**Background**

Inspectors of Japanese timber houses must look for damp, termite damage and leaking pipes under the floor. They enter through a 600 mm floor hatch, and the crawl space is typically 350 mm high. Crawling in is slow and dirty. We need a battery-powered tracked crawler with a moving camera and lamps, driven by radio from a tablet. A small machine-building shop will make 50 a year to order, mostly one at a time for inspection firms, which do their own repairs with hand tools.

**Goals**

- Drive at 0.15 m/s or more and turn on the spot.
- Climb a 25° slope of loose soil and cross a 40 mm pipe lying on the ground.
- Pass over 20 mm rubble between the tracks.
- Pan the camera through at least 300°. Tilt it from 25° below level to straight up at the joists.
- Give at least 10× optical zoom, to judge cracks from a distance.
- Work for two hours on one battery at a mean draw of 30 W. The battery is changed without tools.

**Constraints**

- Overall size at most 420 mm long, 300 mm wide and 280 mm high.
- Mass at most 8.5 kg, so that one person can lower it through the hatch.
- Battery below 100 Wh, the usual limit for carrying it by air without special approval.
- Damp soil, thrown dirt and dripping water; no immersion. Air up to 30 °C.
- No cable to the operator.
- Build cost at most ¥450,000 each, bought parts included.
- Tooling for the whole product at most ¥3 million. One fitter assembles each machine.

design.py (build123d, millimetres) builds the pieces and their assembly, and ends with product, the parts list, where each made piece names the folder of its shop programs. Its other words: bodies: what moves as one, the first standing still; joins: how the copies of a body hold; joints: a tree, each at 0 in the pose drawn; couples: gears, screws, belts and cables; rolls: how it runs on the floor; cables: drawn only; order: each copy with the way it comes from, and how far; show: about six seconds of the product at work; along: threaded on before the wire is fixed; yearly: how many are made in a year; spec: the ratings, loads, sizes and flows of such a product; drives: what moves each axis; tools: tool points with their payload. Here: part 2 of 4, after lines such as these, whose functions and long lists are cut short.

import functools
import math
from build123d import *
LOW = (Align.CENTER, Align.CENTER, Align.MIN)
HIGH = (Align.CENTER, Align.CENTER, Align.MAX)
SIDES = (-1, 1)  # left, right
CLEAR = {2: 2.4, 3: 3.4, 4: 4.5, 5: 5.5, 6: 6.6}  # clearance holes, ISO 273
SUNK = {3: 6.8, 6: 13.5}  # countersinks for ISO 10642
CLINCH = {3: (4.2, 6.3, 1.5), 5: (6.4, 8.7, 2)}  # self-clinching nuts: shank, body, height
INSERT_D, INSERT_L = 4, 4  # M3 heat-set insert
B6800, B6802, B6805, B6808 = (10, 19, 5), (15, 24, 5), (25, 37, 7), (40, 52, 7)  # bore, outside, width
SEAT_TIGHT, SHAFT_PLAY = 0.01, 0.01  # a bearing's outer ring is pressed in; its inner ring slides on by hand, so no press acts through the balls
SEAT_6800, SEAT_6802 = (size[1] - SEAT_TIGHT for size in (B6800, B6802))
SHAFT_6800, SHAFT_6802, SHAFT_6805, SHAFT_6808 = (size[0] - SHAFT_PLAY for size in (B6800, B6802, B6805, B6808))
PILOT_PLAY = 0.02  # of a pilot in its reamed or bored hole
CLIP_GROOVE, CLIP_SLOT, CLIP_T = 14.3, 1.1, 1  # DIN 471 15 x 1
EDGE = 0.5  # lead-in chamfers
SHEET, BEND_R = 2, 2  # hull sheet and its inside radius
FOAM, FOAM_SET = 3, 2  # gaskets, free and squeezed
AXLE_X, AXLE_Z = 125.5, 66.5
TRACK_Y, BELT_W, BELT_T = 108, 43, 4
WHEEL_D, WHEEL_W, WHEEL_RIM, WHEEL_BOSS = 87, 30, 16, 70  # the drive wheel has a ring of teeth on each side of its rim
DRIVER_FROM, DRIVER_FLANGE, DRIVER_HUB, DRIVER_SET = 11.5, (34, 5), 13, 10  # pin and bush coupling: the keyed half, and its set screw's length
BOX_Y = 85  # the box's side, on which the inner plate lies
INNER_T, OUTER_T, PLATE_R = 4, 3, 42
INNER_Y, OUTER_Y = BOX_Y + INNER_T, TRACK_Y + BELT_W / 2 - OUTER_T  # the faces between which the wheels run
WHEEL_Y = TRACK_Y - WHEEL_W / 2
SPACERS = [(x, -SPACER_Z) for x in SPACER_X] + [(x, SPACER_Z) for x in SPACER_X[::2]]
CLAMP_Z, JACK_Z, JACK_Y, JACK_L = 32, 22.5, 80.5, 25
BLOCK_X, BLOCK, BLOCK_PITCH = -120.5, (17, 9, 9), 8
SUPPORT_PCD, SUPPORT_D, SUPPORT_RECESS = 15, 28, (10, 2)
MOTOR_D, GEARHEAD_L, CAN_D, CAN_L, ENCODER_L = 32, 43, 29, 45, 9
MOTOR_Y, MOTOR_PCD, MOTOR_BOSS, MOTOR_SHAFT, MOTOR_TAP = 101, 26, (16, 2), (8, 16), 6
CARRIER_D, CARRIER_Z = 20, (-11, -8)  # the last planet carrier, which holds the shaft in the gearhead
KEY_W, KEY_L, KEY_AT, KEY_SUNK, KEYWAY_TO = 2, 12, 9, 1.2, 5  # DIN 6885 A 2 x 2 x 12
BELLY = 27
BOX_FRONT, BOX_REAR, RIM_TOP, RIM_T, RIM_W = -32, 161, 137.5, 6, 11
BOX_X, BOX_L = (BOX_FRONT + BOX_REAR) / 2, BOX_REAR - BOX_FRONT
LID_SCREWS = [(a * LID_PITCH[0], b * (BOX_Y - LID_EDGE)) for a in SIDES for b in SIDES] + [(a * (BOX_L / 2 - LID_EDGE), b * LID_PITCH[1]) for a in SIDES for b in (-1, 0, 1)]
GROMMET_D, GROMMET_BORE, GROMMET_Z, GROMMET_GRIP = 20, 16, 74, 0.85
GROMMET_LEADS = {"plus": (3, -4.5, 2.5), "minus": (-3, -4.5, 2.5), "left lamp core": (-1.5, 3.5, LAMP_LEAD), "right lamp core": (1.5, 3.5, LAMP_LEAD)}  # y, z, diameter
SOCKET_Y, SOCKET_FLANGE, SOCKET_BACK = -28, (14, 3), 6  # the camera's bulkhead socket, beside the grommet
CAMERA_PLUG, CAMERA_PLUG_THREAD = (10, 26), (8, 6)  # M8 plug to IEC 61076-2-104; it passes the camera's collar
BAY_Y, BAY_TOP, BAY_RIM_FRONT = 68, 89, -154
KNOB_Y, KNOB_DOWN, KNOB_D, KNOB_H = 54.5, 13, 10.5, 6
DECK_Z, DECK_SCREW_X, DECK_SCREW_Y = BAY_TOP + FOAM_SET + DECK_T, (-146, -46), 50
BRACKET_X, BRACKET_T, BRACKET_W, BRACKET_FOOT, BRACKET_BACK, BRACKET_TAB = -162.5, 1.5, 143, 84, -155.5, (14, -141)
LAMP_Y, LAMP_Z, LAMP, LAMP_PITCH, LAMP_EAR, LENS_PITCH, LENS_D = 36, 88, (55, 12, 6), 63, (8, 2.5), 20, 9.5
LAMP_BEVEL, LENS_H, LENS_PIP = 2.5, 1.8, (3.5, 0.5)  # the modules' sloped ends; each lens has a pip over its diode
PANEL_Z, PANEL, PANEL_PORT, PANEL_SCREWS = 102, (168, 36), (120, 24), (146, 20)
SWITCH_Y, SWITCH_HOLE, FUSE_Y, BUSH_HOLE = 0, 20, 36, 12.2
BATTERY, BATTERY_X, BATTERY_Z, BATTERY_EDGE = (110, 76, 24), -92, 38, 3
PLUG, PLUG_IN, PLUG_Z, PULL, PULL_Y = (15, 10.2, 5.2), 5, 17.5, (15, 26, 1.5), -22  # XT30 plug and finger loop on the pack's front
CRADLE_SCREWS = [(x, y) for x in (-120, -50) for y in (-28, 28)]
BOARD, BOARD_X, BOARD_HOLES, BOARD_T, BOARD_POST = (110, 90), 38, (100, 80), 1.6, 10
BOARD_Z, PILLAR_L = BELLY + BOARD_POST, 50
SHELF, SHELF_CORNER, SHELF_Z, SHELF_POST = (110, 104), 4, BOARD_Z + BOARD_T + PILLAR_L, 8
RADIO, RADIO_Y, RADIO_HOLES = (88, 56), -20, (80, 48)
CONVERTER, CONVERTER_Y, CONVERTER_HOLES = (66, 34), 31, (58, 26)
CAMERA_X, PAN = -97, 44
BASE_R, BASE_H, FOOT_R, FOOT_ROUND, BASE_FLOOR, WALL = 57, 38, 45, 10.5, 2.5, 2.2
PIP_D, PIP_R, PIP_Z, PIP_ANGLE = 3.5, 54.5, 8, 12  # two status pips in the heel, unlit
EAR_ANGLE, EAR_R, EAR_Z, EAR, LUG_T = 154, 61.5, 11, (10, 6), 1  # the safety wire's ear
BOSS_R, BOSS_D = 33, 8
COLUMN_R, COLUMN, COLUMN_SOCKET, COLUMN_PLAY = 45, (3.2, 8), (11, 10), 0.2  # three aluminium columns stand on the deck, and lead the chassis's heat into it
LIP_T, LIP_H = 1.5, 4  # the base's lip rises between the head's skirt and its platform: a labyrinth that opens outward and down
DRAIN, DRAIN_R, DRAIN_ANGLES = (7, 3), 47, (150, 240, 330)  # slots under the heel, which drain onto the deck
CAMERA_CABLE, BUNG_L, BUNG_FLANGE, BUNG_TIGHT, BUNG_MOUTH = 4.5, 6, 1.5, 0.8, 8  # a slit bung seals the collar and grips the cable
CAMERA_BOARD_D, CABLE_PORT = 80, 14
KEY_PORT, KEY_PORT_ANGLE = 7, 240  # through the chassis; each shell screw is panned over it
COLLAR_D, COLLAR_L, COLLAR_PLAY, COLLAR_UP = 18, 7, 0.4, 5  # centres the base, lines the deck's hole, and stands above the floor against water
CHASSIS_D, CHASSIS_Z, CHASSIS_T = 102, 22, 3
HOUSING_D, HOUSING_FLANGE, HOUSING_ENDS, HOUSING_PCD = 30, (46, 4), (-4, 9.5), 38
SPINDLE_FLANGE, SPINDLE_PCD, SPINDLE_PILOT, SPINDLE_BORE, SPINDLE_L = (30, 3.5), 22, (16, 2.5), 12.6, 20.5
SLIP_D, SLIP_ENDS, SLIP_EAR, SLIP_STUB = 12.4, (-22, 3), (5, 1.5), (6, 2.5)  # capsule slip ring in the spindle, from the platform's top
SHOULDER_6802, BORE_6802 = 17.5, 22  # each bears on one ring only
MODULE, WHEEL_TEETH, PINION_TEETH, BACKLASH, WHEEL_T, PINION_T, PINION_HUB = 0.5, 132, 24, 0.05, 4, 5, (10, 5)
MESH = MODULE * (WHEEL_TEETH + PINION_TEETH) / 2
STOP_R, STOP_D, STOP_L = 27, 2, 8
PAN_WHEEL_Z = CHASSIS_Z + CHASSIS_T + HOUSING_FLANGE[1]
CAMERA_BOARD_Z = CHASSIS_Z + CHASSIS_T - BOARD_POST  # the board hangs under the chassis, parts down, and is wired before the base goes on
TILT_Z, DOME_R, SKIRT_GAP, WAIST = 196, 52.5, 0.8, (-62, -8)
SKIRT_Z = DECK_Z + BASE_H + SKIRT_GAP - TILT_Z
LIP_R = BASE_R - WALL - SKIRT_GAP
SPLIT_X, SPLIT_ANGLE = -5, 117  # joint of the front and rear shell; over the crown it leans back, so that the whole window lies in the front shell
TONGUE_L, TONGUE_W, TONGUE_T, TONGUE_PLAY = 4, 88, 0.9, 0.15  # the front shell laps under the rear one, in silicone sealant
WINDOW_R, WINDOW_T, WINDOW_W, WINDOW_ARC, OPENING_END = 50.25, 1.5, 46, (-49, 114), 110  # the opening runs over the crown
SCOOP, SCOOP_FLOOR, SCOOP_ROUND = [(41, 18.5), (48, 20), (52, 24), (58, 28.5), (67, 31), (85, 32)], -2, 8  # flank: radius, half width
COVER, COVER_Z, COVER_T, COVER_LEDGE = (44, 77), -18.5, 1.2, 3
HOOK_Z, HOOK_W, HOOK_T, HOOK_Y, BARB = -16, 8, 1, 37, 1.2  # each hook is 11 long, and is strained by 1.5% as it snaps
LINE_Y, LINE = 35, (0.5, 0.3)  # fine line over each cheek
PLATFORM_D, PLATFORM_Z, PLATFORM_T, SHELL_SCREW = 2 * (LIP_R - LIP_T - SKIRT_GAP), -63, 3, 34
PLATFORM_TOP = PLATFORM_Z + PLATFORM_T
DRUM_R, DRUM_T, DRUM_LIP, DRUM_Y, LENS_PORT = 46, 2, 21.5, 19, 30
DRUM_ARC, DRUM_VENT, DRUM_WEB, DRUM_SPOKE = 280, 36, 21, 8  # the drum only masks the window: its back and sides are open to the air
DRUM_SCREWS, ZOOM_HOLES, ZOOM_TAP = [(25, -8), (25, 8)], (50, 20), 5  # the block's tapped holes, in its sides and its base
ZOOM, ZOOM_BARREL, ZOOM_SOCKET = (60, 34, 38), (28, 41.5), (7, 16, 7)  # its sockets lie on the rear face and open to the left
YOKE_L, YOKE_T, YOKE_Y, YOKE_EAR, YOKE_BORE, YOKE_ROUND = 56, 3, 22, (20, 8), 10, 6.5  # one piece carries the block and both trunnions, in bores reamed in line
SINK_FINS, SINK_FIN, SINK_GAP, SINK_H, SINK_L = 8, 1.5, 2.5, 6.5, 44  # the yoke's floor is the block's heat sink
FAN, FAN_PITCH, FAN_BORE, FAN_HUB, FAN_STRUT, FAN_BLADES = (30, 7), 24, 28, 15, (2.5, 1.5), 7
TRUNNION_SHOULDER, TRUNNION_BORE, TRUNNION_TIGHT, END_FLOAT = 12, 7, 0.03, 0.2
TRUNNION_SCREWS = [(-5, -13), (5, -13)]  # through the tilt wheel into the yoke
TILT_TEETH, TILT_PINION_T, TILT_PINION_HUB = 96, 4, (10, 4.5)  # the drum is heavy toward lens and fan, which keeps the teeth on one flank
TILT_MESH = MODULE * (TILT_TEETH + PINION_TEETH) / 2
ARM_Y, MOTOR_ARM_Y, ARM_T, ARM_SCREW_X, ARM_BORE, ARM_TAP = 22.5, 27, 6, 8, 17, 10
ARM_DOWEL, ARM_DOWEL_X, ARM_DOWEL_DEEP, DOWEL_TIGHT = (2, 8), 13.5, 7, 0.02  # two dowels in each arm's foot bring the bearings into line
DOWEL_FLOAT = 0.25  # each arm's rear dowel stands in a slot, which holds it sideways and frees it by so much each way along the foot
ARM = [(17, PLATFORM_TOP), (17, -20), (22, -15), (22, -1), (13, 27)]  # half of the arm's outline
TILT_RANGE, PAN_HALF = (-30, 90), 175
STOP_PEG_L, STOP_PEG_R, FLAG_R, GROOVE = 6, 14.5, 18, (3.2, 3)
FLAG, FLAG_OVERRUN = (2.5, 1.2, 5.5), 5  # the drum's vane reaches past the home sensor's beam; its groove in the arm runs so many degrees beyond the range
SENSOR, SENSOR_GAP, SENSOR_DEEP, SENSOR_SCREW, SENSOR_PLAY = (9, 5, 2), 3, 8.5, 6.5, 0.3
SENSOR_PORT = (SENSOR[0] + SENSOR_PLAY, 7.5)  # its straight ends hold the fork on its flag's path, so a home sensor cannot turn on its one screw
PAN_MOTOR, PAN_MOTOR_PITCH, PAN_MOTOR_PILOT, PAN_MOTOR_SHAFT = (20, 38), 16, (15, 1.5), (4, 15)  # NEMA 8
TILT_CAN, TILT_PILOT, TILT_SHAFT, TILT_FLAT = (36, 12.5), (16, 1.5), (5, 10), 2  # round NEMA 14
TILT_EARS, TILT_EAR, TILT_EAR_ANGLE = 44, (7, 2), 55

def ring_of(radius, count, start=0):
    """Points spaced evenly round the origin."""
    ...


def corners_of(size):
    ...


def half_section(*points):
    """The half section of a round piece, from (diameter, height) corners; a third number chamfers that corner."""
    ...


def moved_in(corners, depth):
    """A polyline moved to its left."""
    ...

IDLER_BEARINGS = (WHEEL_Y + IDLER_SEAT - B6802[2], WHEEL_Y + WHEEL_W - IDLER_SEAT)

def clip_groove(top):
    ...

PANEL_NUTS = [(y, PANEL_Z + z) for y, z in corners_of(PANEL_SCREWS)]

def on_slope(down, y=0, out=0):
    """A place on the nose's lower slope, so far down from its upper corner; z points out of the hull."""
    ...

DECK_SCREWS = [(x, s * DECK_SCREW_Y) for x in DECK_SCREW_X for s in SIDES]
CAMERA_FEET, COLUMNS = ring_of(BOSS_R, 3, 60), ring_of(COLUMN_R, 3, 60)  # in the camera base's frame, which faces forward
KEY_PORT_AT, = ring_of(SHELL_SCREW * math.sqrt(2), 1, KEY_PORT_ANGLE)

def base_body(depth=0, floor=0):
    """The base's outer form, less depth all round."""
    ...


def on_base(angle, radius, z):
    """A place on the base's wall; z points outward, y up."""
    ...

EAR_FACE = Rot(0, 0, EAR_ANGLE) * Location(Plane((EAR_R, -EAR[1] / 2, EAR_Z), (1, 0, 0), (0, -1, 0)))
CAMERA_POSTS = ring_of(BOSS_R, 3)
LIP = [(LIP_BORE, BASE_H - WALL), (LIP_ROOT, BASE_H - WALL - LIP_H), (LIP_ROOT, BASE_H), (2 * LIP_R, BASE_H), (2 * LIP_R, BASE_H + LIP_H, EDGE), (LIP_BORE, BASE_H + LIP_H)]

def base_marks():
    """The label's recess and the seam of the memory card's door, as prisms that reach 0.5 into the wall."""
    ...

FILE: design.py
def make_camera_base():
    with BuildPart() as base:
        add(base_body())
        chamfer(base.edges().group_by(Axis.Z)[-1], EDGE)
        add(base_marks(), mode=Mode.SUBTRACT)
        with Locations(*[on_base(s * PIP_ANGLE, PIP_R, PIP_Z) for s in SIDES]):
            Sphere(PIP_D / 2)
        with Locations(EAR_FACE * Pos(-2, 0)):
            Box(EAR[0] + 4, EAR[0], EAR[1], align=HIGH)
        add(base_body(WALL, BASE_FLOOR), mode=Mode.SUBTRACT)
        revolve(half_section((0, COLLAR_UP), (COLLAR_D, COLLAR_UP), (COLLAR_D, -COLLAR_L, EDGE), (0, -COLLAR_L)), Axis.Z)
        revolve(half_section(*LIP), Axis.Z)
        for points, (d, top) in ((COLUMNS, COLUMN_SOCKET), (CAMERA_FEET, (BOSS_D, INSERT_L + 1))):
            with Locations(*[(*p, 2) for p in points]):
                Cylinder(d / 2, top - 2, align=LOW)
        with BuildSketch():
            with Locations(*[Rot(0, 0, angle) * Pos(DRAIN_R, 0) for angle in DRAIN_ANGLES]):
                SlotOverall(*DRAIN)
        extrude(amount=COLLAR_UP, mode=Mode.SUBTRACT)
        with Locations(EAR_FACE):
            Hole(INSERT_D / 2, EAR[1])
        for points, d in ((CAMERA_FEET, INSERT_D), (COLUMNS, COLUMN[1] + COLUMN_PLAY), ([(0, 0)], CABLE_PORT)):
            with Locations(*points):
                Hole(d / 2)
    return base.part


def make_wire_lug():
    with BuildPart() as tab:
        with BuildSketch():
            RectangleRounded(EAR[0] - 1, EAR[0], 1)
            Circle(CLEAR[3] / 2, mode=Mode.SUBTRACT)
        extrude(amount=LUG_T)
    return tab.part


def make_camera_board():
    with BuildPart() as board:
        with BuildSketch():
            Circle(CAMERA_BOARD_D / 2)
            Circle(CABLE_PORT / 2, mode=Mode.SUBTRACT)
            with Locations(*CAMERA_POSTS):
                Circle(3.2 / 2, mode=Mode.SUBTRACT)
        extrude(amount=BOARD_T)
    return board.part


HOUSING_SCREWS = ring_of(HOUSING_PCD / 2, 3)


def chassis_outline():
    with BuildSketch() as outline:
        Circle(CHASSIS_D / 2)
        Circle(HOUSING_D / 2 + 0.15, mode=Mode.SUBTRACT)
        with Locations(KEY_PORT_AT):
            Circle(KEY_PORT / 2 + 1, mode=Mode.SUBTRACT)
    return outline.sketch


def make_chassis():
    """A closed roof over the camera board."""
    with BuildPart() as chassis:
        extrude(chassis_outline(), CHASSIS_T)
        with Locations(*COLUMNS, *HOUSING_SCREWS):
            Hole(3 / 2)
        with Locations(*CAMERA_POSTS):
            Hole(CLINCH[3][0] / 2)
    return chassis.part


HOUSING_OUT = [(HOUSING_D, HOUSING_ENDS[0], EDGE), (HOUSING_D, 0), (HOUSING_FLANGE[0], 0), (HOUSING_FLANGE[0], HOUSING_FLANGE[1]), (HOUSING_D - PILOT_PLAY, HOUSING_FLANGE[1]), (HOUSING_D - PILOT_PLAY, HOUSING_ENDS[1], EDGE)]
HOUSING_IN = [(SEAT_6802, HOUSING_ENDS[1], 0.3), (SEAT_6802, HOUSING_ENDS[1] - B6802[2]), (BORE_6802, HOUSING_ENDS[1] - B6802[2]), (BORE_6802, HOUSING_ENDS[0] + B6802[2]),
              (SEAT_6802, HOUSING_ENDS[0] + B6802[2]), (SEAT_6802, HOUSING_ENDS[0], 0.3)]


def make_pan_housing():
    with BuildPart() as housing:
        revolve(half_section(*HOUSING_OUT, *HOUSING_IN), Axis.Z)
        with Locations(*HOUSING_SCREWS):
            Hole(CLEAR[3] / 2)
    return housing.part


def gear_outline(teeth):
    """Involute teeth of 20 degrees, the first on +x."""
    pitch = MODULE * teeth / 2
    base, root, tip = pitch * math.cos(math.radians(20)), pitch - 1.25 * MODULE, pitch + MODULE
    involute = lambda r: math.tan(a := math.acos(min(base / r, 1))) - a
    half = lambda r: (math.pi * MODULE / 2 - BACKLASH) / (2 * pitch) + involute(pitch) - involute(r)
    at = lambda r, a: (r * math.cos(a), r * math.sin(a))
    step = 2 * math.pi / teeth
    with BuildLine() as tooth:
        for s in SIDES:
            ThreePointArc(*[at(r, s * half(r)) for r in (root, pitch, tip)])
        Line(at(tip, -half(tip)), at(tip, half(tip)))
        Line(at(root, half(root)), at(root, step - half(root)))
    return Face(Wire([edge.rotate(Axis.Z, 360 * k / teeth) for k in range(teeth) for edge in tooth.edges()]))


def make_pan_wheel():
    with BuildPart() as wheel:
        extrude(gear_outline(WHEEL_TEETH), WHEEL_T, dir=(0, 0, 1))
        for points, d in (([(0, 0)], HOUSING_D), (HOUSING_SCREWS, CLEAR[3]), ([(-STOP_R, 0)], STOP_D)):
            with Locations(*points):
                Hole(d / 2)
    return wheel.part


PINION_SCREW, TILT_PINION_SCREW = (Location((d / 2, 0, width + length / 2), (0, 90, 0)) for width, (d, length) in ((PINION_T, PINION_HUB), (TILT_PINION_T, TILT_PINION_HUB)))


def pinion(width, boss, bore, set_screw):
    with BuildPart() as part:
        extrude(gear_outline(PINION_TEETH), width, dir=(0, 0, 1))
        with Locations((0, 0, width)):
            Cylinder(boss[0] / 2, boss[1], align=LOW)
        Hole(bore / 2)
        with Locations(set_screw):
            Hole(3 / 2, boss[0] / 2)
    return part.part


def make_pan_pinion():
    return pinion(PINION_T, PINION_HUB, PAN_MOTOR_SHAFT[0], PINION_SCREW)


def make_tilt_pinion():
    """Its set screw bears on the flat of the motor's shaft."""
    return pinion(TILT_PINION_T, TILT_PINION_HUB, TILT_SHAFT[0], TILT_PINION_SCREW)


# ---------------------------------------------------------------- camera head

HOUSING_Z = DECK_Z + CHASSIS_Z + CHASSIS_T
SPINDLE_SHOULDER, SPINDLE_CLIP = (HOUSING_Z + z - TILT_Z - PLATFORM_Z for z in HOUSING_ENDS[::-1])
SPINDLE = [(SHAFT_6802, -SPINDLE_L, 0.3), (SHAFT_6802, SPINDLE_SHOULDER), (SHOULDER_6802, SPINDLE_SHOULDER), (SHOULDER_6802, -SPINDLE_FLANGE[1]), (SPINDLE_FLANGE[0], -SPINDLE_FLANGE[1]),
           (SPINDLE_FLANGE[0], 0), (SPINDLE_PILOT[0] - PILOT_PLAY, 0), (SPINDLE_PILOT[0] - PILOT_PLAY, SPINDLE_PILOT[1], 0.3)]
SPINDLE_SCREWS, SLIP_SCREWS = ring_of(SPINDLE_PCD / 2, 3), ring_of(SPINDLE_PCD / 2, 3, 60)


def make_pan_spindle():
    with BuildPart() as spindle:
        revolve(half_section(*SPINDLE, (SPINDLE_BORE, SPINDLE_PILOT[1], 0.3), (SPINDLE_BORE, -SPINDLE_L)), Axis.Z)
        revolve(clip_groove(SPINDLE_CLIP), Axis.Z, mode=Mode.SUBTRACT)
        with Locations(*SPINDLE_SCREWS):
            Hole(3 / 2, SPINDLE_FLANGE[1])
    return spindle.part


SHELL_SCREWS = [(a * SHELL_SCREW, b * SHELL_SCREW) for a in (1, -1) for b in SIDES]
ARM_SCREWS, ARM_DOWELS = ([(a * x, y) for y in (-MOTOR_ARM_Y - ARM_T / 2, ARM_Y + ARM_T / 2) for a in SIDES] for x in (ARM_SCREW_X, ARM_DOWEL_X))
DOWEL_SLOTS, DOWEL_HOLES = ARM_DOWELS[::2], ARM_DOWELS[1::2]
DOWEL_SEAT = ARM_DOWEL[0] + PILOT_PLAY
PAN_MOTOR_SCREWS = [(x, MESH + y) for x, y in corners_of((PAN_MOTOR_PITCH, PAN_MOTOR_PITCH))]
PLATFORM_SEATS = [((0, 0), SPINDLE_PILOT[0]), ((0, MESH), PAN_MOTOR_PILOT[0])]  # reamed in one jig: the gears' centres hold to 0.06, and they would bind at 0.12


def platform_outline():
    with BuildSketch() as outline:
        Circle(PLATFORM_D / 2)
        with Locations((-STOP_R, 0)):
            RectangleRounded(*SENSOR_PORT, 1.5, mode=Mode.SUBTRACT)
    return outline.sketch


def dowel_slots():
    with BuildSketch() as slots:
        with Locations(*DOWEL_SLOTS):
            SlotCenterToCenter(2 * DOWEL_FLOAT, DOWEL_SEAT)
    return slots.sketch


def make_platform():
    """The dowels' holes and slots are cut in one set-up, which keeps the two arms parallel."""
    with BuildPart() as platform:
        extrude(platform_outline(), PLATFORM_T)
        extrude(dowel_slots(), PLATFORM_T, dir=(0, 0, 1), mode=Mode.SUBTRACT)
        for at, d in PLATFORM_SEATS:
            with Locations(at):
                Hole(d / 2)
        for points, d in ((SHELL_SCREWS + SPINDLE_SCREWS, CLEAR[3]), (PAN_MOTOR_SCREWS, CLEAR[2]), ([(STOP_R, 0)], STOP_D), ([(-STOP_R, SENSOR_SCREW), *SLIP_SCREWS], 2),
                          (DOWEL_HOLES, DOWEL_SEAT)):
            with Locations(*points):
                Hole(d / 2)
        with Locations(*[Location(p, (180, 0, 0)) for p in ARM_SCREWS]):
            CounterSinkHole(CLEAR[3] / 2, SUNK[3] / 2, PLATFORM_T, 90)
    return platform.part


def arm_outline():
    with BuildSketch() as outline:
        Polygon(*ARM, *[(-x, y) for x, y in ARM[::-1]], align=None)
        fillet(outline.vertices().filter_by_position(Axis.Y, PLATFORM_TOP + 1, DOME_R), 5)
    return outline.sketch


TILT_EAR_HOLES = [(x, y - TILT_MESH) for x, y in ring_of(TILT_EARS / 2, 2, TILT_EAR_ANGLE)]
GROOVE_ARC = TILT_RANGE[1] - TILT_RANGE[0]


def arm_groove():
    with BuildSketch() as groove:
        SlotArc(Edge.make_circle(STOP_PEG_R, start_angle=270 - GROOVE_ARC / 2, end_angle=270 + GROOVE_ARC / 2), GROOVE[0])
    return groove.sketch


def flag_groove():
    with BuildSketch() as groove:
        SlotArc(Edge.make_circle(FLAG_R, start_angle=90 - TILT_RANGE[1] - FLAG_OVERRUN, end_angle=90 - TILT_RANGE[0] + FLAG_OVERRUN), GROOVE[0])
    return groove.sketch


def arm_port():
    with BuildSketch() as port:
        with Locations((0, FLAG_R)):
            RectangleRounded(*SENSOR_PORT[::-1], 1.5)
    return port.sketch


def arm_blank():
    """An arm with its bearing seat. y is up; z = 0 is the face toward the drum."""
    with BuildPart() as arm:
        extrude(arm_outline(), ARM_T)
        with Locations(Rot(180, 0, 0)):
            CounterBoreHole(ARM_BORE / 2, SEAT_6800 / 2, B6800[2], ARM_T)
        chamfer(arm.edges().filter_by(GeomType.CIRCLE).group_by(Axis.Z)[0].filter_by(lambda e: abs(e.radius - SEAT_6800 / 2) < 0.01), 0.3)
        for x, d, deep in ((ARM_SCREW_X, 3, ARM_TAP), (ARM_DOWEL_X, ARM_DOWEL[0] - DOWEL_TIGHT, ARM_DOWEL_DEEP)):
            with Locations(*[Location((s * x, PLATFORM_TOP, ARM_T / 2), (90, 0, 0)) for s in SIDES]):
                Hole(d / 2, deep)
    return arm.part


def make_tilt_arm():
    with BuildPart() as arm:
        add(arm_blank())
        for groove in (arm_groove(), flag_groove()):
            extrude(groove, GROOVE[1], dir=(0, 0, 1), mode=Mode.SUBTRACT)
        extrude(arm_port(), ARM_T, mode=Mode.SUBTRACT)
        with Locations(Location((-SENSOR_SCREW, FLAG_R, 0), (180, 0, 0))):
            CounterBoreHole(2 / 2, CLEAR[2] / 2, GROOVE[1], ARM_T)
    return arm.part


def make_motor_arm():
    """Bearing seat and motor seat are bored in one set-up, which holds the gears' centres."""
    with BuildPart() as arm:
        add(arm_blank())
        with Locations((0, -TILT_MESH, ARM_T)):
            CounterSinkHole(TILT_PILOT[0] / 2, TILT_PILOT[0] / 2 + 0.3, ARM_T, 90)
        with Locations(*TILT_EAR_HOLES):
            Hole(3 / 2)
    return arm.part


SINK_W, SINK_Z = SINK_FINS * (SINK_FIN + SINK_GAP) - SINK_GAP, -ZOOM[2] / 2 - YOKE_T
SINK_GAPS = [(k + 1 - SINK_FINS / 2) * (SINK_FIN + SINK_GAP) for k in range(SINK_FINS - 1)]
FAN_SCREWS = [(s * FAN_PITCH / 2, s * FAN_PITCH / 2) for s in SIDES]
STOP_PEG, = ring_of(STOP_PEG_R, 1, 270 - sum(TILT_RANGE) / 2)  # x and z of the pin that runs in the arm's groove


def yoke_plan():
    with BuildSketch() as plan:
        Rectangle(YOKE_L, SINK_W)
        Rectangle(YOKE_EAR[0], 2 * YOKE_Y)
        fillet(plan.vertices().sort_by_distance((0, 0, 0))[:4], YOKE_ROUND)
    return plan.sketch


def make_yoke():
    """The block is screwed to its floor on heat paste, clear of both ears, so it cannot pull them out of line."""
    with BuildPart() as yoke:
        with BuildSketch(Plane.XY.offset(SINK_Z)):
            add(yoke_plan())
        extrude(amount=YOKE_EAR[1] - SINK_Z)
        Box(YOKE_L, 2 * (YOKE_Y - YOKE_T), ZOOM[2], mode=Mode.SUBTRACT)
        with BuildSketch(Plane.XY.offset(SINK_Z)):
            with GridLocations(0, SINK_FIN + SINK_GAP, 1, SINK_FINS):
                Rectangle(SINK_L, SINK_FIN)
            with Locations(*FAN_SCREWS):
                Circle(CLEAR[3] / 2, mode=Mode.SUBTRACT)
        extrude(amount=-SINK_H)
        for points, d in ((corners_of(ZOOM_HOLES), CLEAR[2]), (FAN_SCREWS, 3), ([Plane.XZ], YOKE_BORE)):
            with Locations(*points):
                Hole(d / 2)
        for s, points, d in ((-1, TRUNNION_SCREWS, 3), (1, [STOP_PEG], STOP_D)):
            with Locations(*[Location((x, s * YOKE_Y, z), (-90 * s, 0, 0)) for x, z in points]):
                Hole(d / 2, YOKE_T)
    return yoke.part


# z = 0 is the outside of the yoke's ear
HOLLOW_SEAT, DRIVE_SEAT = ARM_Y - YOKE_Y, MOTOR_ARM_Y - YOKE_Y - END_FLOAT
HOLLOW_L, DRIVE_L = HOLLOW_SEAT + B6800[2], DRIVE_SEAT + B6800[2]
HOLLOW_TRUNNION = [(YOKE_BORE + TRUNNION_TIGHT, -YOKE_T, 0.3), (YOKE_BORE + TRUNNION_TIGHT, 0), (TRUNNION_SHOULDER, 0), (TRUNNION_SHOULDER, HOLLOW_SEAT), (SHAFT_6800, HOLLOW_SEAT), (SHAFT_6800, HOLLOW_L, 0.3)]
DRIVE_PILOT = [(YOKE_BORE - PILOT_PLAY, -YOKE_T, 0.3), (YOKE_BORE - PILOT_PLAY, 0)]
DRIVE_JOURNAL = [(TRUNNION_SHOULDER, WHEEL_T), (TRUNNION_SHOULDER, DRIVE_SEAT), (SHAFT_6800, DRIVE_SEAT), (SHAFT_6800, DRIVE_L, 0.3)]


def make_hollow_trunnion():
    with BuildPart() as trunnion:
        revolve(half_section(*HOLLOW_TRUNNION, (TRUNNION_BORE, HOLLOW_L, EDGE), (TRUNNION_BORE, -YOKE_T, EDGE)), Axis.Z)
    return trunnion.part


def make_drive_trunnion():
    """Pilot, tilt wheel and journal in one piece."""
    with BuildPart() as trunnion:
        extrude(gear_outline(TILT_TEETH), WHEEL_T, dir=(0, 0, 1))
        revolve(half_section((0, -YOKE_T), *DRIVE_PILOT, *DRIVE_JOURNAL, (0, DRIVE_L)), Axis.Z)
        with Locations(*[(*p, WHEEL_T) for p in TRUNNION_SCREWS]):
            CounterSinkHole(CLEAR[3] / 2, SUNK[3] / 2, WHEEL_T, 90)
    return trunnion.part


def drum_half(s):
    """Half of the black mask round the zoom block, on the side s of y."""
    with BuildPart() as drum:
        with BuildSketch(Plane.XY.rotated((0, -DRUM_ARC / 2, 0))):
            Circle(DRUM_R)
            Circle(DRUM_R - DRUM_T, mode=Mode.SUBTRACT)
            with Locations((0, DRUM_Y - DRUM_T / 2)):
                Rectangle(2 * math.sqrt((DRUM_R - DRUM_T / 2) ** 2 - (DRUM_Y - DRUM_T / 2) ** 2), DRUM_T)
            Rectangle(DRUM_R + 1, DRUM_LIP, align=(Align.MIN, Align.MIN), mode=Mode.INTERSECT)
        revolve(axis=Axis.Y, revolution_arc=DRUM_ARC)
        with Locations(Rot(0, 90, 0)):
            Cylinder(LENS_PORT / 2, DRUM_R + 1, align=LOW, mode=Mode.SUBTRACT)
        with BuildSketch(Plane.XZ.offset(-DRUM_Y)) as vent:
            Circle(DRUM_VENT)
            with Locations((DRUM_WEB, 0)):
                Rectangle(DRUM_R, 2 * DRUM_R, align=(Align.MIN, Align.CENTER), mode=Mode.SUBTRACT)
            fillet(vent.vertices(), DRUM_T)
            if s > 0:
                SlotCenterPoint((0, DRUM_VENT), (0, FLAG_R), DRUM_SPOKE, mode=Mode.SUBTRACT)
        extrude(amount=DRUM_T, mode=Mode.SUBTRACT)
        with Locations(Plane.XZ.offset(-DRUM_Y)), Locations(*DRUM_SCREWS):
            Hole(CLEAR[2] / 2)
        if s > 0:
            with Locations(Plane.XZ.offset(-DRUM_Y)), Locations((0, FLAG_R)):  # trips the home sensor
                Box(*FLAG, align=HIGH)
        else:
            mirror(about=Plane.XZ, mode=Mode.REPLACE)
    return drum.part


def make_left_drum():
    return drum_half(1)


def make_right_drum():
    return drum_half(-1)


@functools.cache
def head_body(depth=0, extra=0):
    """The head's outer form, less depth all round, and less extra again above the waist."""
    wide, slim = BASE_R - depth, DOME_R - depth - extra
    foot = SKIRT_Z - bool(depth)
    with BuildPart() as body:
        with BuildSketch(Plane.XZ):
            with BuildLine():
                turn = ((wide + slim) / 2, sum(WAIST) / 2)
                Polyline((0, slim), (0, foot), (wide, foot), (wide, WAIST[0]))
                TangentArc((wide, WAIST[0]), turn, tangent=(0, 1))
                TangentArc((slim, WAIST[1]), turn, tangent=(0, -1))
                Line((slim, WAIST[1]), (slim, 0))
                RadiusArc((slim, 0), (0, slim), -slim)
            make_face()
        revolve(axis=Axis.Z)
    return body.part


def scoop(grow=0):
    """The window's opening, which flares into a scoop below; grown, it is the back of the scoop's wall."""
    far = SCOOP[-1][0] + 5
    floor = SCOOP_FLOOR - grow * math.sqrt(2)
    with BuildPart() as cut:
        with BuildSketch():
            with BuildLine():
                flank = [(r, y + 1.3 * grow) for r, y in SCOOP]
                Spline(*flank)
                Spline(*[(r, -y) for r, y in flank])
                for r, y in (flank[0], flank[-1]):
                    Line((r, y), (r, -y))
            make_face()
        revolve(axis=Axis.Y)
        with BuildSketch(Plane.XZ):
            Polygon((0, floor), (far, floor - far), (far, far), (far / math.tan(math.radians(OPENING_END)), far), (0, 0), align=None)
        extrude(amount=far, both=True, mode=Mode.INTERSECT)
        if not grow:
            fillet(cut.faces().sort_by(Axis((0, 0, 0), (1, 0, 1)))[0].edges().filter_by(GeomType.LINE, reverse=True), SCOOP_ROUND)
    return cut.part


def cover_prism(inset):
    """The outline of the side covers, less inset, drawn through the head."""
    with BuildPart() as prism:
        with BuildSketch(Plane.XZ):
            with Locations((0, COVER_Z)):
                SlotOverall(COVER[1] - 2 * inset, COVER[0] - 2 * inset, rotation=90)
        extrude(amount=BASE_R + 1, both=True)
    return prism.part


HOOK_X = COVER[0] / 2 - COVER_LEDGE  # the edge of the opening under the cover


def head_room():
    with BuildPart() as room:
        add(head_body(WALL, EDGE))
        add(scoop(WALL), mode=Mode.SUBTRACT)
        Sphere(WINDOW_R + 0.05, rotation=(0, 0, 180))
        with BuildSketch(Plane.XY.offset(PLATFORM_TOP)):  # screw bosses, tied to the wall
            with PolarLocations(SHELL_SCREW * math.sqrt(2) + BOSS_D, 4, 45):
                SlotCenterToCenter(2 * BOSS_D, BOSS_D)
        extrude(amount=INSERT_L + 4, mode=Mode.SUBTRACT)
        with Locations((0, 0, PLATFORM_Z)):  # the base's lip passes under them
            add(sleeve(PLATFORM_D, 2 * (LIP_R + EDGE), DECK_Z + BASE_H + LIP_H + SKIRT_GAP - TILT_Z - PLATFORM_Z))
        with Locations(*[(a * (HOOK_X + 1), b * (HOOK_Y + BASE_R / 2), HOOK_Z) for a in SIDES for b in SIDES]):  # catches of the covers
            Box(6, BASE_R, HOOK_W + 4, mode=Mode.SUBTRACT)
    return room.part


def cheek_marks():
    """The covers' recesses and the fine lines over the cheeks."""
    with BuildPart() as lines:
        with Locations(*[(0, s * LINE_Y, 0) for s in SIDES]):
            Box(3 * BASE_R, LINE[0], 3 * BASE_R)
        add(head_body(LINE[1]), mode=Mode.SUBTRACT)
    with BuildPart() as recesses:
        add(cover_prism(0))
        add(head_body(COVER_T + 0.05), mode=Mode.SUBTRACT)
    with BuildPart() as openings:
        add(cover_prism(COVER_LEDGE))
        Box(BASE_R, 2 * LINE_Y, 3 * BASE_R, mode=Mode.SUBTRACT)
    return lines.part, recesses.part, openings.part


@functools.cache
def head_shell():
    with BuildPart() as shell:
        add(head_body())
        for room in (head_room(), scoop(), *cheek_marks()):
            add(room, mode=Mode.SUBTRACT)
        with Locations(*[Location((*p, PLATFORM_TOP), (180, 0, 0)) for p in SHELL_SCREWS]):
            Hole(INSERT_D / 2, INSERT_L + 2.5)
    return shell.part


def before_joint(back, width):
    """All that lies ahead of the shells' joint, when that is moved so far back."""
    far, slope = 2 * BASE_R, math.tan(math.radians(SPLIT_ANGLE))
    with BuildPart() as side:
        with BuildSketch(Plane.XZ):
            Polygon((far, -far), (far, far), *moved_in([(far / slope, far), (SPLIT_X, SPLIT_X * slope), (SPLIT_X, -far)], -back), align=None)
        extrude(amount=width / 2, both=True)
    return side.part


def front_share(play):
    """What belongs to the front shell, its tongue grown by play."""
    with BuildPart() as share:
        Sphere(DOME_R - WALL + TONGUE_T + play, rotation=(90, 0, 0))
        add(before_joint(TONGUE_L + play, TONGUE_W + 2 * play), mode=Mode.INTERSECT)
        split(bisect_by=Plane.XY)
        add(before_joint(0, 3 * BASE_R))
    return share.part


def make_front_shell():
    with BuildPart() as shell:
        add(head_shell())
        add(front_share(0), mode=Mode.INTERSECT)
    return shell.part


def make_rear_shell():
    with BuildPart() as shell:
        add(head_shell())
        add(front_share(TONGUE_PLAY), mode=Mode.SUBTRACT)
    return shell.part


def cover_hooks():
    with BuildPart() as hooks:
        with BuildSketch(Plane.XY.offset(HOOK_Z)):
            x, y = HOOK_X - 0.1, HOOK_Y - 0.1
            Polygon((x - HOOK_T, y - 2.5), (x, y - 2.5), (HOOK_X + BARB, y - 0.5), (HOOK_X + BARB, y), (x, y), (x, BASE_R), (x - HOOK_T, BASE_R), align=None)
            mirror(about=Plane.YZ)
        extrude(amount=HOOK_W / 2, both=True)
        add(head_body(COVER_T / 2), mode=Mode.INTERSECT)
    return hooks.part


def make_side_cover():
    with BuildPart() as cover:
        add(head_body())
        add(head_body(COVER_T), mode=Mode.SUBTRACT)
        add(cover_prism(0.3), mode=Mode.INTERSECT)
        split(bisect_by=Plane.XZ, keep=Keep.BOTTOM)
        add(cover_hooks())
    return cover.part


WINDOW_FOOT = WINDOW_R * math.cos(math.radians(WINDOW_ARC[1] - WINDOW_ARC[0]) / 2)


def make_window():
    """A strip of a formed dome; z points through its middle."""
    with BuildPart() as window:
        with BuildSketch():
            Circle(WINDOW_R)
            Circle(WINDOW_R - WINDOW_T, mode=Mode.SUBTRACT)
            Rectangle(DOME_R, WINDOW_W, align=(Align.MIN, Align.CENTER), mode=Mode.INTERSECT)
        revolve(axis=Axis((0, 0, 0), (0, -1, 0)), revolution_arc=180)
        split(bisect_by=Plane.XY.offset(WINDOW_FOOT))
    return window.part

# ---------------------------------------------------------------- bought parts


ZOOM_TAPS = [Location((x, s * ZOOM[1] / 2, z), (-90 * s, 0, 0)) for s in SIDES for x, z in DRUM_SCREWS] + [Location((*p, -ZOOM[2] / 2), (180, 0, 0)) for p in corners_of(ZOOM_HOLES)]


def make_zoom_block():
    with BuildPart() as block:
        Box(*ZOOM)
        chamfer(block.edges().filter_by(Axis.X), 2)
        with Locations((-ZOOM[0] / 2, 0, 0)):
            Box(*ZOOM_SOCKET, align=(Align.MAX, Align.CENTER, Align.CENTER))
        with Locations(Rot(0, 90, 0)):
            Cylinder(ZOOM_BARREL[0] / 2, ZOOM_BARREL[1], align=LOW)
            with Locations((0, 0, ZOOM_BARREL[1])):
                Hole(ZOOM_BARREL[0] / 2 - 2, 3)
        with Locations(*ZOOM_TAPS):
            Hole(2 / 2, ZOOM_TAP)
    return block.part


def make_zoom_lens():
    r, face = ZOOM_BARREL[0] / 2 - 2, ZOOM_BARREL[1]
    with BuildPart() as lens:
        with BuildSketch():
            with BuildLine():
                Polyline((face, 0), (face - 3, 0), (face - 3, r), (face - 2, r))
                TangentArc((face, 0), (face - 2, r), tangent=(0, 1))
            make_face()
        revolve(axis=Axis.X)
    return lens.part


def make_fan():
    """It blows out through its struts, at z = 0."""
    with BuildPart() as frame:
        with BuildSketch():
            RectangleRounded(FAN[0], FAN[0], (FAN[0] - FAN_PITCH) / 2)
            Circle(FAN_BORE / 2, mode=Mode.SUBTRACT)
            with GridLocations(FAN_PITCH, FAN_PITCH, 2, 2):
                Circle(3.2 / 2, mode=Mode.SUBTRACT)
        extrude(amount=FAN[1])
        with BuildSketch():
            Circle(FAN_HUB / 2)
            with PolarLocations(0, 3):
                Rectangle(FAN_BORE / 2 + EDGE, FAN_STRUT[0], align=(Align.MIN, Align.CENTER))
        extrude(amount=FAN_STRUT[1])
    return frame.part


def make_fan_rotor():
    low, high = FAN_STRUT[1] + 0.4, FAN[1] - EDGE
    with BuildPart() as rotor:
        revolve(half_section((0, low), (FAN_HUB, low), (FAN_HUB, high, EDGE), (0, high)), Axis.Z)
        with PolarLocations(FAN_HUB / 4, FAN_BLADES), Locations(Location((0, 0, (low + high) / 2), (35, 0, 0))):
            Box(FAN_BORE / 2 - FAN_HUB / 4 - 0.8, 6, 0.6, align=(Align.MIN, Align.CENTER, Align.CENTER))
    return rotor.part


def make_track_motor():
    with BuildPart() as motor:
        can, end = -GEARHEAD_L - CAN_L, -GEARHEAD_L - CAN_L - ENCODER_L
        revolve(half_section((0, end), (MOTOR_D, end, 1), (MOTOR_D, can), (CAN_D, can), (CAN_D, -GEARHEAD_L), (MOTOR_D, -GEARHEAD_L), (MOTOR_D, 0, EDGE), (MOTOR_BOSS[0], 0),
                             (MOTOR_BOSS[0], MOTOR_BOSS[1], 0.3), (MOTOR_SHAFT[0] + 0.1, MOTOR_BOSS[1]), (MOTOR_SHAFT[0] + 0.1, CARRIER_Z[1] + 0.05),
                             (CARRIER_D + 0.4, CARRIER_Z[1] + 0.05), (CARRIER_D + 0.4, CARRIER_Z[0] - 0.05), (0, CARRIER_Z[0] - 0.05)), Axis.Z)
        with Locations(*ring_of(MOTOR_PCD / 2, 4, 45)):
            Hole(3 / 2, MOTOR_TAP)
    return motor.part


def make_key():
    with BuildPart() as key:
        with BuildSketch(Plane.YZ.offset(MOTOR_SHAFT[0] / 2 - KEY_SUNK)):
            with Locations((0, KEY_AT)):
                SlotOverall(KEY_L, KEY_W, rotation=90)
        extrude(amount=KEY_W)
    return key.part


def make_track_motor_shaft():
    with BuildPart() as shaft:
        revolve(half_section((0, CARRIER_Z[0]), *[(CARRIER_D, z) for z in CARRIER_Z], (MOTOR_SHAFT[0], CARRIER_Z[1]), (*MOTOR_SHAFT, EDGE), (0, MOTOR_SHAFT[1])), Axis.Z)
        add(make_key(), mode=Mode.SUBTRACT)
    return shaft.part


def make_pan_motor():
    with BuildPart() as motor:
        Box(PAN_MOTOR[0], PAN_MOTOR[0], PAN_MOTOR[1], align=HIGH)
        chamfer(motor.edges().filter_by(Axis.Z), 1.5)
        Cylinder((PAN_MOTOR_PILOT[0] - PILOT_PLAY) / 2, PAN_MOTOR_PILOT[1], align=LOW)
        Cylinder(PAN_MOTOR_SHAFT[0] / 2 + 0.05, 8, mode=Mode.SUBTRACT)
        with Locations(*corners_of((PAN_MOTOR_PITCH, PAN_MOTOR_PITCH))):
            Hole(2 / 2, 2.5)
    return motor.part


def make_pan_motor_shaft():
    with BuildPart() as shaft:
        revolve(half_section((0, -3.9), (PAN_MOTOR_SHAFT[0], -3.9), (*PAN_MOTOR_SHAFT, 0.25), (0, PAN_MOTOR_SHAFT[1])), Axis.Z)
    return shaft.part


def make_tilt_motor():
    with BuildPart() as motor:
        Cylinder(TILT_CAN[0] / 2, TILT_CAN[1], align=HIGH)
        chamfer(motor.edges().group_by(Axis.Z)[0], EDGE)
        with BuildSketch():
            SlotCenterToCenter(TILT_EARS, TILT_EAR[0])
            with GridLocations(TILT_EARS, 0, 2, 1):
                Circle(3.2 / 2, mode=Mode.SUBTRACT)
        extrude(amount=-TILT_EAR[1])
        Cylinder((TILT_PILOT[0] - PILOT_PLAY) / 2, TILT_PILOT[1], align=LOW)
        Cylinder(TILT_SHAFT[0] / 2 + 0.05, 20, mode=Mode.SUBTRACT)
    return motor.part


def make_tilt_motor_shaft():
    d, length = TILT_SHAFT[0] - SHAFT_PLAY, TILT_SHAFT[1]
    with BuildPart() as shaft:
        revolve(half_section((0, -9.9), (d, -9.9), (d, length, 0.3), (0, length)), Axis.Z)
        with Locations((0, TILT_FLAT, TILT_PILOT[1] + EDGE)):
            Box(d, d, length, align=(Align.CENTER, Align.MIN, Align.MIN), mode=Mode.SUBTRACT)
    return shaft.part


def make_slip_ring():
    with BuildPart() as case:
        revolve(half_section((0, SLIP_ENDS[1]), (SLIP_D, SLIP_ENDS[1]), (SLIP_D, SLIP_ENDS[0], EDGE), (SLIP_STUB[0] + 0.1, SLIP_ENDS[0]), (SLIP_STUB[0] + 0.1, 0), (0, 0)), Axis.Z)
        with BuildSketch():
            for p in SLIP_SCREWS:
                SlotCenterPoint((p[0] / 2, p[1] / 2), p, SLIP_EAR[0])
            with Locations(*SLIP_SCREWS):
                Circle(2.2 / 2, mode=Mode.SUBTRACT)
        extrude(amount=SLIP_EAR[1])
    return case.part


def make_slip_ring_stub():
    with BuildPart() as stub:
        with Locations((0, 0, SLIP_ENDS[0] - SLIP_STUB[1])):
            Cylinder(SLIP_STUB[0] / 2, SLIP_STUB[1] - SLIP_ENDS[0] - 0.1, align=LOW)
    return stub.part


def make_home_sensor():
    with BuildPart() as sensor:
        Box(*SENSOR, align=LOW)
        Box(SENSOR[0], SENSOR[1] - 0.5, SENSOR_DEEP, align=HIGH)
        Box(SENSOR_GAP, SENSOR[1], SENSOR_DEEP, align=HIGH, mode=Mode.SUBTRACT)
        with BuildSketch():
            SlotCenterPoint((0, SENSOR_SCREW / 2), (0, SENSOR_SCREW), SENSOR[1])
            with Locations((0, SENSOR_SCREW)):
                Circle(2.2 / 2, mode=Mode.SUBTRACT)
        extrude(amount=SENSOR[2])
    return sensor.part


def make_lamp():
    with BuildPart() as lamp:
        Box(*LAMP, align=LOW)
        chamfer(lamp.edges().filter_by(Axis.Y).group_by(Axis.Z)[-1], LAMP_BEVEL)
        fillet(lamp.edges().filter_by(Axis.Y, reverse=True).filter_by_position(Axis.Z, LAMP[2] - LAMP_BEVEL, LAMP[2]), 0.8)
        with BuildSketch():
            SlotCenterToCenter(LAMP_PITCH, LAMP_EAR[0])
            with GridLocations(LAMP_PITCH, 0, 2, 1):
                Circle(3.2 / 2, mode=Mode.SUBTRACT)
        extrude(amount=LAMP_EAR[1])
        with Locations((0, 0, LAMP[2])), GridLocations(LENS_PITCH, 0, 3, 1):
            Hole(LENS_D / 2, 1)
    return lamp.part


def make_lamp_lens():
    with BuildPart() as lens:
        Cylinder(LENS_D / 2, LENS_H, align=LOW)
        fillet(lens.edges().group_by(Axis.Z)[-1], 1.2)
        Cylinder(LENS_PIP[0] / 2, LENS_H + LENS_PIP[1], align=LOW)
        fillet(lens.edges().group_by(Axis.Z)[-1], 0.4)
    return lens.part


def make_battery():
    with BuildPart() as pack:
        Box(*BATTERY, align=LOW)
        chamfer(pack.edges().filter_by(Axis.Y), BATTERY_EDGE)
        with BuildSketch(Plane.XY.offset(BATTERY[2] - BATTERY_EDGE)):
            with Locations((-BATTERY[0] / 2, PULL_Y)):
                RectangleRounded(2 * PULL[0], PULL[1], 8)
                RectangleRounded(2 * PULL[0] - 5, PULL[1] - 5, 5.5, mode=Mode.SUBTRACT)
        extrude(amount=-PULL[2])
        with Locations((PLUG_IN - BATTERY[0] / 2, 0, PLUG_Z)):
            add(make_battery_plug(), mode=Mode.SUBTRACT)
    return pack.part


def make_battery_plug():
    with BuildPart() as plug:
        Box(*PLUG, align=(Align.MAX, Align.CENTER, Align.CENTER))
        chamfer(plug.edges().filter_by(Axis.X).group_by(Axis.Y)[0], 1.5)  # keyed
    return plug.part


def module_board(size, holes, parts):
    """A bought board with its larger parts as (x, y, length, width, height)."""
    with BuildPart() as board:
        Box(*size, BOARD_T, align=LOW)
        with Locations(*corners_of(holes)):
            Hole(3.2 / 2)
        for x, y, *block in parts:
            with Locations((x, y, BOARD_T)):
                Box(*block, align=LOW)
    return board.part


RADIO_JACK, RADIO_PLUG, CONVERTER_PLUGS = (-33.5, 0, 21, 16, 13.5), (10, 22, 15, 6, 7), [(s * 27, 0, 8, 10, 10) for s in SIDES]


def make_access_point():
    return module_board(RADIO, RADIO_HOLES, [RADIO_JACK, RADIO_PLUG, (8, -4, 36, 28, 4), (38, 0, 4, 30, 12)])


def make_converter():
    return module_board(CONVERTER, CONVERTER_HOLES, [*CONVERTER_PLUGS, (0, 4, 13, 13, 8), (-14, -6, 8, 8, 10), (14, -6, 8, 8, 10)])


def make_switch():
    r = SWITCH_HOLE / 2 - 0.15
    with BuildPart() as body:
        Cylinder(23 / 2, 2, align=LOW)
        fillet(body.edges().group_by(Axis.Z)[-1], 1)
        Cylinder(r, 14, align=HIGH)
        with BuildSketch(Plane.XZ):  # sprung wings
            Polygon((r - 1, -13), (r - 0.2, -13), (r + 0.9, -2.9), (r + 0.15, -SHEET), (r - 1, -SHEET), align=None)
            mirror(about=Plane.YZ)
        extrude(amount=2.5, both=True)
        Sphere(8.5, mode=Mode.SUBTRACT)
        with Locations((0, -3.5, -14), (0, 3.5, -14)):
            Box(4.8, 0.8, 8, align=HIGH)
    return body.part


def make_rocker():
    with BuildPart() as rocker:
        Sphere(8.3)
        with BuildSketch(Plane.YZ):
            Polygon((-9, -4), (9, -4), (9, 5), (0, 1.8), (-9, 1.8), align=None)
        extrude(amount=9, both=True, mode=Mode.INTERSECT)
    return rocker.part


def make_camera_socket():
    (flange, high), (d, deep) = SOCKET_FLANGE, CAMERA_PLUG_THREAD
    with BuildPart() as socket:
        with BuildSketch():
            RegularPolygon(flange / 2, 6, major_radius=False)
        extrude(amount=high)
        Cylinder(12 / 2, SOCKET_BACK, align=HIGH)
        with Locations((0, 0, high)):
            Hole(d / 2, deep + 1)
    return socket.part


def make_camera_plug():
    (grip, length), (d, deep) = CAMERA_PLUG, CAMERA_PLUG_THREAD
    with BuildPart() as plug:
        revolve(half_section((0, -deep), (d, -deep, EDGE), (d, 0), (grip, 0), (grip, length / 3, EDGE), (grip - 2, length / 3), (grip - 2, length, 1), (0, length)), Axis.Z)
    return plug.part


def make_fuse_holder():
    with BuildPart() as holder:
        revolve(half_section((0, -22), (10, -22), (10, -12), (12, -12), (12, 0), (15, 0), (15, 3), (12, 3), (12, 9, 1), (0, 9)), Axis.Z)
        with Locations((0, -3, -22), (0, 3, -22)):
            Box(4.8, 0.5, 6, align=HIGH)
    return holder.part


def make_grommet():
    """It is slit from its rim to each bore, so that it closes round leads that have their plugs on; the slits lie shut."""
    with BuildPart() as grommet:
        d, flange = GROMMET_D, GROMMET_D + 5
        revolve(half_section((GROMMET_BORE, -SHEET - 2, EDGE), (flange, -SHEET - 2, 0.8), (flange, -SHEET), (d, -SHEET), (d, 0), (flange, 0), (flange, 2, 0.8), (GROMMET_BORE, 2, EDGE),
                             (GROMMET_BORE, -0.5), (0, -0.5), (0, -1.5), (GROMMET_BORE, -1.5)), Axis.Z)
        for y, z, d in GROMMET_LEADS.values():
            with Locations((-y, z)):
                Hole(GROMMET_GRIP * d / 2)
    return grommet.part


def make_cable_bung():
    """Slit along one side, so that it closes round the cable behind the plug; the slit lies shut."""
    bore, d = GROMMET_GRIP * CAMERA_CABLE, CABLE_PORT + BUNG_TIGHT
    with BuildPart() as bung:
        revolve(half_section((BUNG_MOUTH, -BUNG_FLANGE), (COLLAR_D, -BUNG_FLANGE), (COLLAR_D, 0), (d, 0), (d, BUNG_L, 1), (bore, BUNG_L), (bore, BUNG_FLANGE)), Axis.Z)
    return bung.part


def inner_ring(size):
    bore, outside, width = size
    land = bore + 0.32 * (outside - bore)
    with BuildPart() as ring:
        revolve(half_section((bore, 0, 0.3), (land, 0), (land, width), (bore, width, 0.3)), Axis.Z)
    return ring.part


def outer_ring(size):
    """With its seals, which lie a little back."""
    bore, outside, width = size
    lip, land = bore + 0.32 * (outside - bore) + 0.1, outside - 0.25 * (outside - bore)
    with BuildPart() as ring:
        revolve(half_section((lip, 0.3), (land, 0.3), (land, 0), (outside, 0, 0.3), (outside, width, 0.3), (land, width), (land, width - 0.3), (lip, width - 0.3)), Axis.Z)
    return ring.part


def make_circlip():
    r = CLIP_GROOVE / 2
    with BuildPart() as clip:
        with BuildSketch():
            with Locations((0, 0.45)):
                Circle(r + 1.75)
            with Locations((0, -r / 2)):
                Rectangle(10, r, align=(Align.CENTER, Align.MAX))
            Circle(r + 3.6, mode=Mode.INTERSECT)
            Circle(r, mode=Mode.SUBTRACT)
            Rectangle(3.3, 2 * r, align=(Align.CENTER, Align.MAX), mode=Mode.SUBTRACT)
            with Locations((-3.3, -8.4), (3.3, -8.4)):
                Circle(1.7 / 2, mode=Mode.SUBTRACT)
        extrude(amount=CLIP_T)
    return clip.part


HEADS = {"ISO4762": {3: (5.5, 3, 2.5), 4: (7, 4, 3), 5: (8.5, 5, 4)}, "ISO7380": {3: (5.7, 1.65, 2), 4: (7.6, 2.2, 2.5), 6: (10.5, 3.3, 4)},
         "ISO10642": {3: (6.72, 0, 2), 6: (13.44, 0, 4)}, "ISO4017": {4: (7, 2.8, 7)}, "ISO7045": {2: (4, 1.6, 1.3)}, "ISO4026": {3: (3, 0, 1.5)}}  # head, its height, key


@functools.cache
def screw(name):
    """A screw by its standard and size; the origin lies under the head, or on the top of a sunk one."""
    standard, size = name.split(" M")
    d, length = map(int, size.split("x"))
    head, high, key = HEADS[standard][d]
    with BuildPart() as part:
        revolve(half_section((0, -length), (d, -length, 0.12 * d), (d, 0), (0, 0)), Axis.Z)
        if standard == "ISO4017":
            with BuildSketch():
                RegularPolygon(key / 2, 6, major_radius=False)
            extrude(amount=high)
            return part.part
        if standard == "ISO10642":
            Cone(d / 2, head / 2, (head - d) / 2, align=HIGH)
        elif standard == "ISO4762":
            revolve(half_section((0, 0), (head, 0), (head, high, 0.1 * d), (0, high)), Axis.Z)
        elif high:
            with BuildSketch(Plane.XZ):
                with BuildLine():
                    Polyline((0.7 * key, high), (0, high), (0, 0), (head / 2, 0), (head / 2, 0.2 * high))
                    RadiusArc((head / 2, 0.2 * high), (0.7 * key, high), -0.55 * head)
                make_face()
            revolve(axis=Axis.Z)
        with BuildSketch(Plane.XY.offset(high)):
            if standard == "ISO7045":
                Rectangle(1.3 * key, 0.4)
                Rectangle(0.4, 1.3 * key)
            else:
                RegularPolygon(key / 2, 6, major_radius=False)
        extrude(amount=-0.4 * d, mode=Mode.SUBTRACT)
    return part.part


def nut(d, across, high):
    with BuildPart() as part:
        with BuildSketch():
            RegularPolygon(across / 2, 6, major_radius=False)
            Circle(d / 2, mode=Mode.SUBTRACT)
        extrude(amount=high)
    return part.part


def sleeve(bore, outside, high):
    with BuildPart() as part:
        revolve(half_section((bore, 0), (outside, 0), (outside, high), (bore, high)), Axis.Z)
    return part.part


def clinch_nut(d):
    shank, body, high = CLINCH[d]
    with BuildPart() as part:
        revolve(half_section((d, -0.9), (shank, -0.9), (shank, 0), (body, 0), (body, high), (d, high)), Axis.Z)
    return part.part


def make_insert():
    with BuildPart() as insert:
        revolve(half_section((3, -INSERT_L), (INSERT_D, -INSERT_L), (INSERT_D, 0), (3, 0)), Axis.Z)
    return insert.part


def dowel(d, length):
    with BuildPart() as pin:
        revolve(half_section((0, 0), (d, 0, d / 10), (d, length, d / 10), (0, length)), Axis.Z)
    return pin.part


def spring_pin(length):
    with BuildPart() as pin:
        revolve(half_section((0.6 * STOP_D, 0), (STOP_D, 0, 0.2), (STOP_D, length, 0.2), (0.6 * STOP_D, length)), Axis.Z, 350)
    return pin.part


def make_pillar():
    with BuildPart() as pillar:
        with BuildSketch():
            RegularPolygon(5.5 / 2, 6, major_radius=False)
        extrude(amount=PILLAR_L)
        Cylinder(3 / 2, 6, align=HIGH)
        with Locations((0, 0, PILLAR_L)):
            Hole(3 / 2, 6)
    return pillar.part


def make_knob():
    with BuildPart() as knob:
        Cylinder(KNOB_D / 2, KNOB_H, align=LOW)
        fillet(knob.edges().group_by(Axis.Z)[-1], 0.8)
        Cylinder(3 / 2, 8, align=HIGH)
    return knob.part


# ---------------------------------------------------------------- places


def outward(s, y, x=0, z=0):
    """A place in the track unit on side s, y from the middle plane, z above the axles; its z axis points outward."""
    return Location((x, s * y, AXLE_Z + z), (-90 * s, 0, 0))


def inward(s, y, x=0, z=0):
    return Location((x, s * y, AXLE_Z + z), (90 * s, 0, 0))


def up(x, y, z):
    return Location((x, y, z))


def down(x, y, z):
    return Location((x, y, z), (180, 0, 0))


def forward(x, y, z):
    """Its z axis points to the front, its x axis across."""
    return Location(Plane((x, y, z), (0, -1, 0), (-1, 0, 0)))


def side_wall(s, y):
    """The place of a flat side whose outer face lies y from the middle plane; its y axis points up."""
    return Location(Plane.XZ.offset(-s * y - SHEET * (s < 0)))


def on_panel(y, z=0, out=SHEET):
    """A place on the rear panel, so far out from its inner face."""
    return Location(Plane((BOX_REAR + FOAM_SET + out, y, PANEL_Z + z), (0, 1, 0), (1, 0, 0)))


BASE = Location((CAMERA_X, 0, DECK_Z), 180)
HEAD = Location((CAMERA_X, 0, TILT_Z), 180 + PAN)


def cheek(s, y, x=0, z=0):
    """A place in the head, y to its side s from the lens (1 is its left); z points outward, y up."""
    return HEAD * Location(Plane((x, s * y, z), (-s, 0, 0), (0, s, 0)))


def hub(s, y):
    """A place on the tilt axis; z points outward, x along the lens."""
    return HEAD * Location((0, s * y, 0), (-90 * s, 0, 0))


WINDOW_AT = HEAD * Rot(0, 90 - sum(WINDOW_ARC) / 2, 0)
PAN_MOTOR_AT = HEAD * down(0, MESH, PLATFORM_TOP) * Rot(0, 0, -90)
PINION_TURN = 270 + 180 / PINION_TEETH + (PAN + 90) * WHEEL_TEETH / PINION_TEETH
PINION_AT = HEAD * Location((0, MESH, DECK_Z + PAN_WHEEL_Z + (WHEEL_T - PINION_T) / 2 - TILT_Z), PINION_TURN % (360 / PINION_TEETH) + 90)
TILT_FACE = cheek(-1, MOTOR_ARM_Y + ARM_T, z=-TILT_MESH) * Rot(0, 180, 0)
TILT_MOTOR_AT, TILT_SHAFT_AT = TILT_FACE * Rot(0, 0, -TILT_EAR_ANGLE), TILT_FACE * Rot(0, 0, 180 / PINION_TEETH)
TILT_PINION_AT = TILT_SHAFT_AT * down(0, 0, TILT_PILOT[1] + EDGE + TILT_PINION_HUB[1] + TILT_PINION_T) * Rot(0, 0, -90)
FAN_AT = HEAD * down(0, 0, SINK_Z - SINK_H)
SLIP_RING_AT = HEAD * up(0, 0, PLATFORM_TOP)
CAMERA_BOARD_AT = BASE * down(0, 0, CAMERA_BOARD_Z)
SOCKET_AT = forward(BOX_FRONT, SOCKET_Y, GROMMET_Z)
SENSORS_AT = [HEAD * up(-STOP_R, 0, PLATFORM_TOP), cheek(1, ARM_Y + ARM_T, z=FLAG_R) * Rot(0, 0, 90)]
LAMPS_AT = [forward(BRACKET_X, s * LAMP_Y, LAMP_Z) for s in SIDES]
BELTS_AT = [outward(-1, TRACK_Y), outward(1, TRACK_Y) * Rot(0, 0, 180)]
WHEELS_AT = [outward(s, WHEEL_Y, x) for s in SIDES for x in (AXLE_X, -AXLE_X)]  # left drive, left idler, right drive, right idler
MOTORS_AT = [outward(s, MOTOR_Y, AXLE_X) for s in SIDES]
DRIVERS_AT = [wheel * up(0, 0, DRIVER_FROM) for wheel in WHEELS_AT[::2]]
PAN_BEARINGS_AT = [up(CAMERA_X, 0, HOUSING_Z + z) for z in (HOUSING_ENDS[0], HOUSING_ENDS[1] - B6802[2])]
BEARINGS_AT = {
    "6808": [outward(s, WHEEL_Y, AXLE_X) for s in SIDES],
    "6805": [outward(s, WHEEL_Y + WHEEL_W - B6805[2], AXLE_X) for s in SIDES],
    "6802": [outward(s, y, -AXLE_X) for s in SIDES for y in IDLER_BEARINGS] + PAN_BEARINGS_AT,
    "6800": [hub(1, ARM_Y), hub(-1, MOTOR_ARM_Y)],
}
MODULE_Z = SHELF_Z + SHELF_POST
INSERTS_AT = ([down(*p, BELLY + SHEET) for p in CRADLE_SCREWS] + [HEAD * down(*p, PLATFORM_TOP) for p in SHELL_SCREWS]
              + [BASE * down(*p, 0) for p in CAMERA_FEET] + [BASE * EAR_FACE])
CLINCH_NUTS_AT = ([down(*p, BAY_TOP - SHEET) for p in DECK_SCREWS] + [on_slope(KNOB_DOWN, s * KNOB_Y, -SHEET) * Rot(180, 0, 0) for s in SIDES]
                  + [forward(BOX_REAR - SHEET, *p) for p in PANEL_NUTS])
KNOBS_AT = [on_slope(KNOB_DOWN, s * KNOB_Y, FOAM_SET + SHEET) for s in SIDES]
STOP_RINGS_AT = ([up(BOX_X + x, y, RIM_TOP) for x, y in LID_SCREWS] + [on_panel(*p, out=-FOAM_SET) for p in corners_of(PANEL_SCREWS)]
                 + [on_slope(KNOB_DOWN, s * KNOB_Y) for s in SIDES] + [up(*p, BAY_TOP) for p in DECK_SCREWS])
DECK_WASHERS_AT = [up(*p, DECK_Z + BRACKET_T) for p in DECK_SCREWS[:2]]
JACK_TIP = BLOCK_X - BLOCK[0] / 2
JACKS = [(s * JACK_Y, AXLE_Z + a * JACK_Z) for s in SIDES for a in SIDES]

SCREWS = {  # each screw's size and places; those in metal threads get a medium threadlocker, but for the lid's and the tensioners'
    "Plate screw": ("ISO7380 M3x8", [outward(s, OUTER_Y + OUTER_T, x, z) for s in SIDES for x, z in SPACERS + [(AXLE_X + x, z) for x, z in ring_of(SUPPORT_PCD / 2, 4, 45)]]),
    "Spacer screw": ("ISO10642 M3x10", [inward(s, BOX_Y, *p) for s in SIDES for p in SPACERS]),
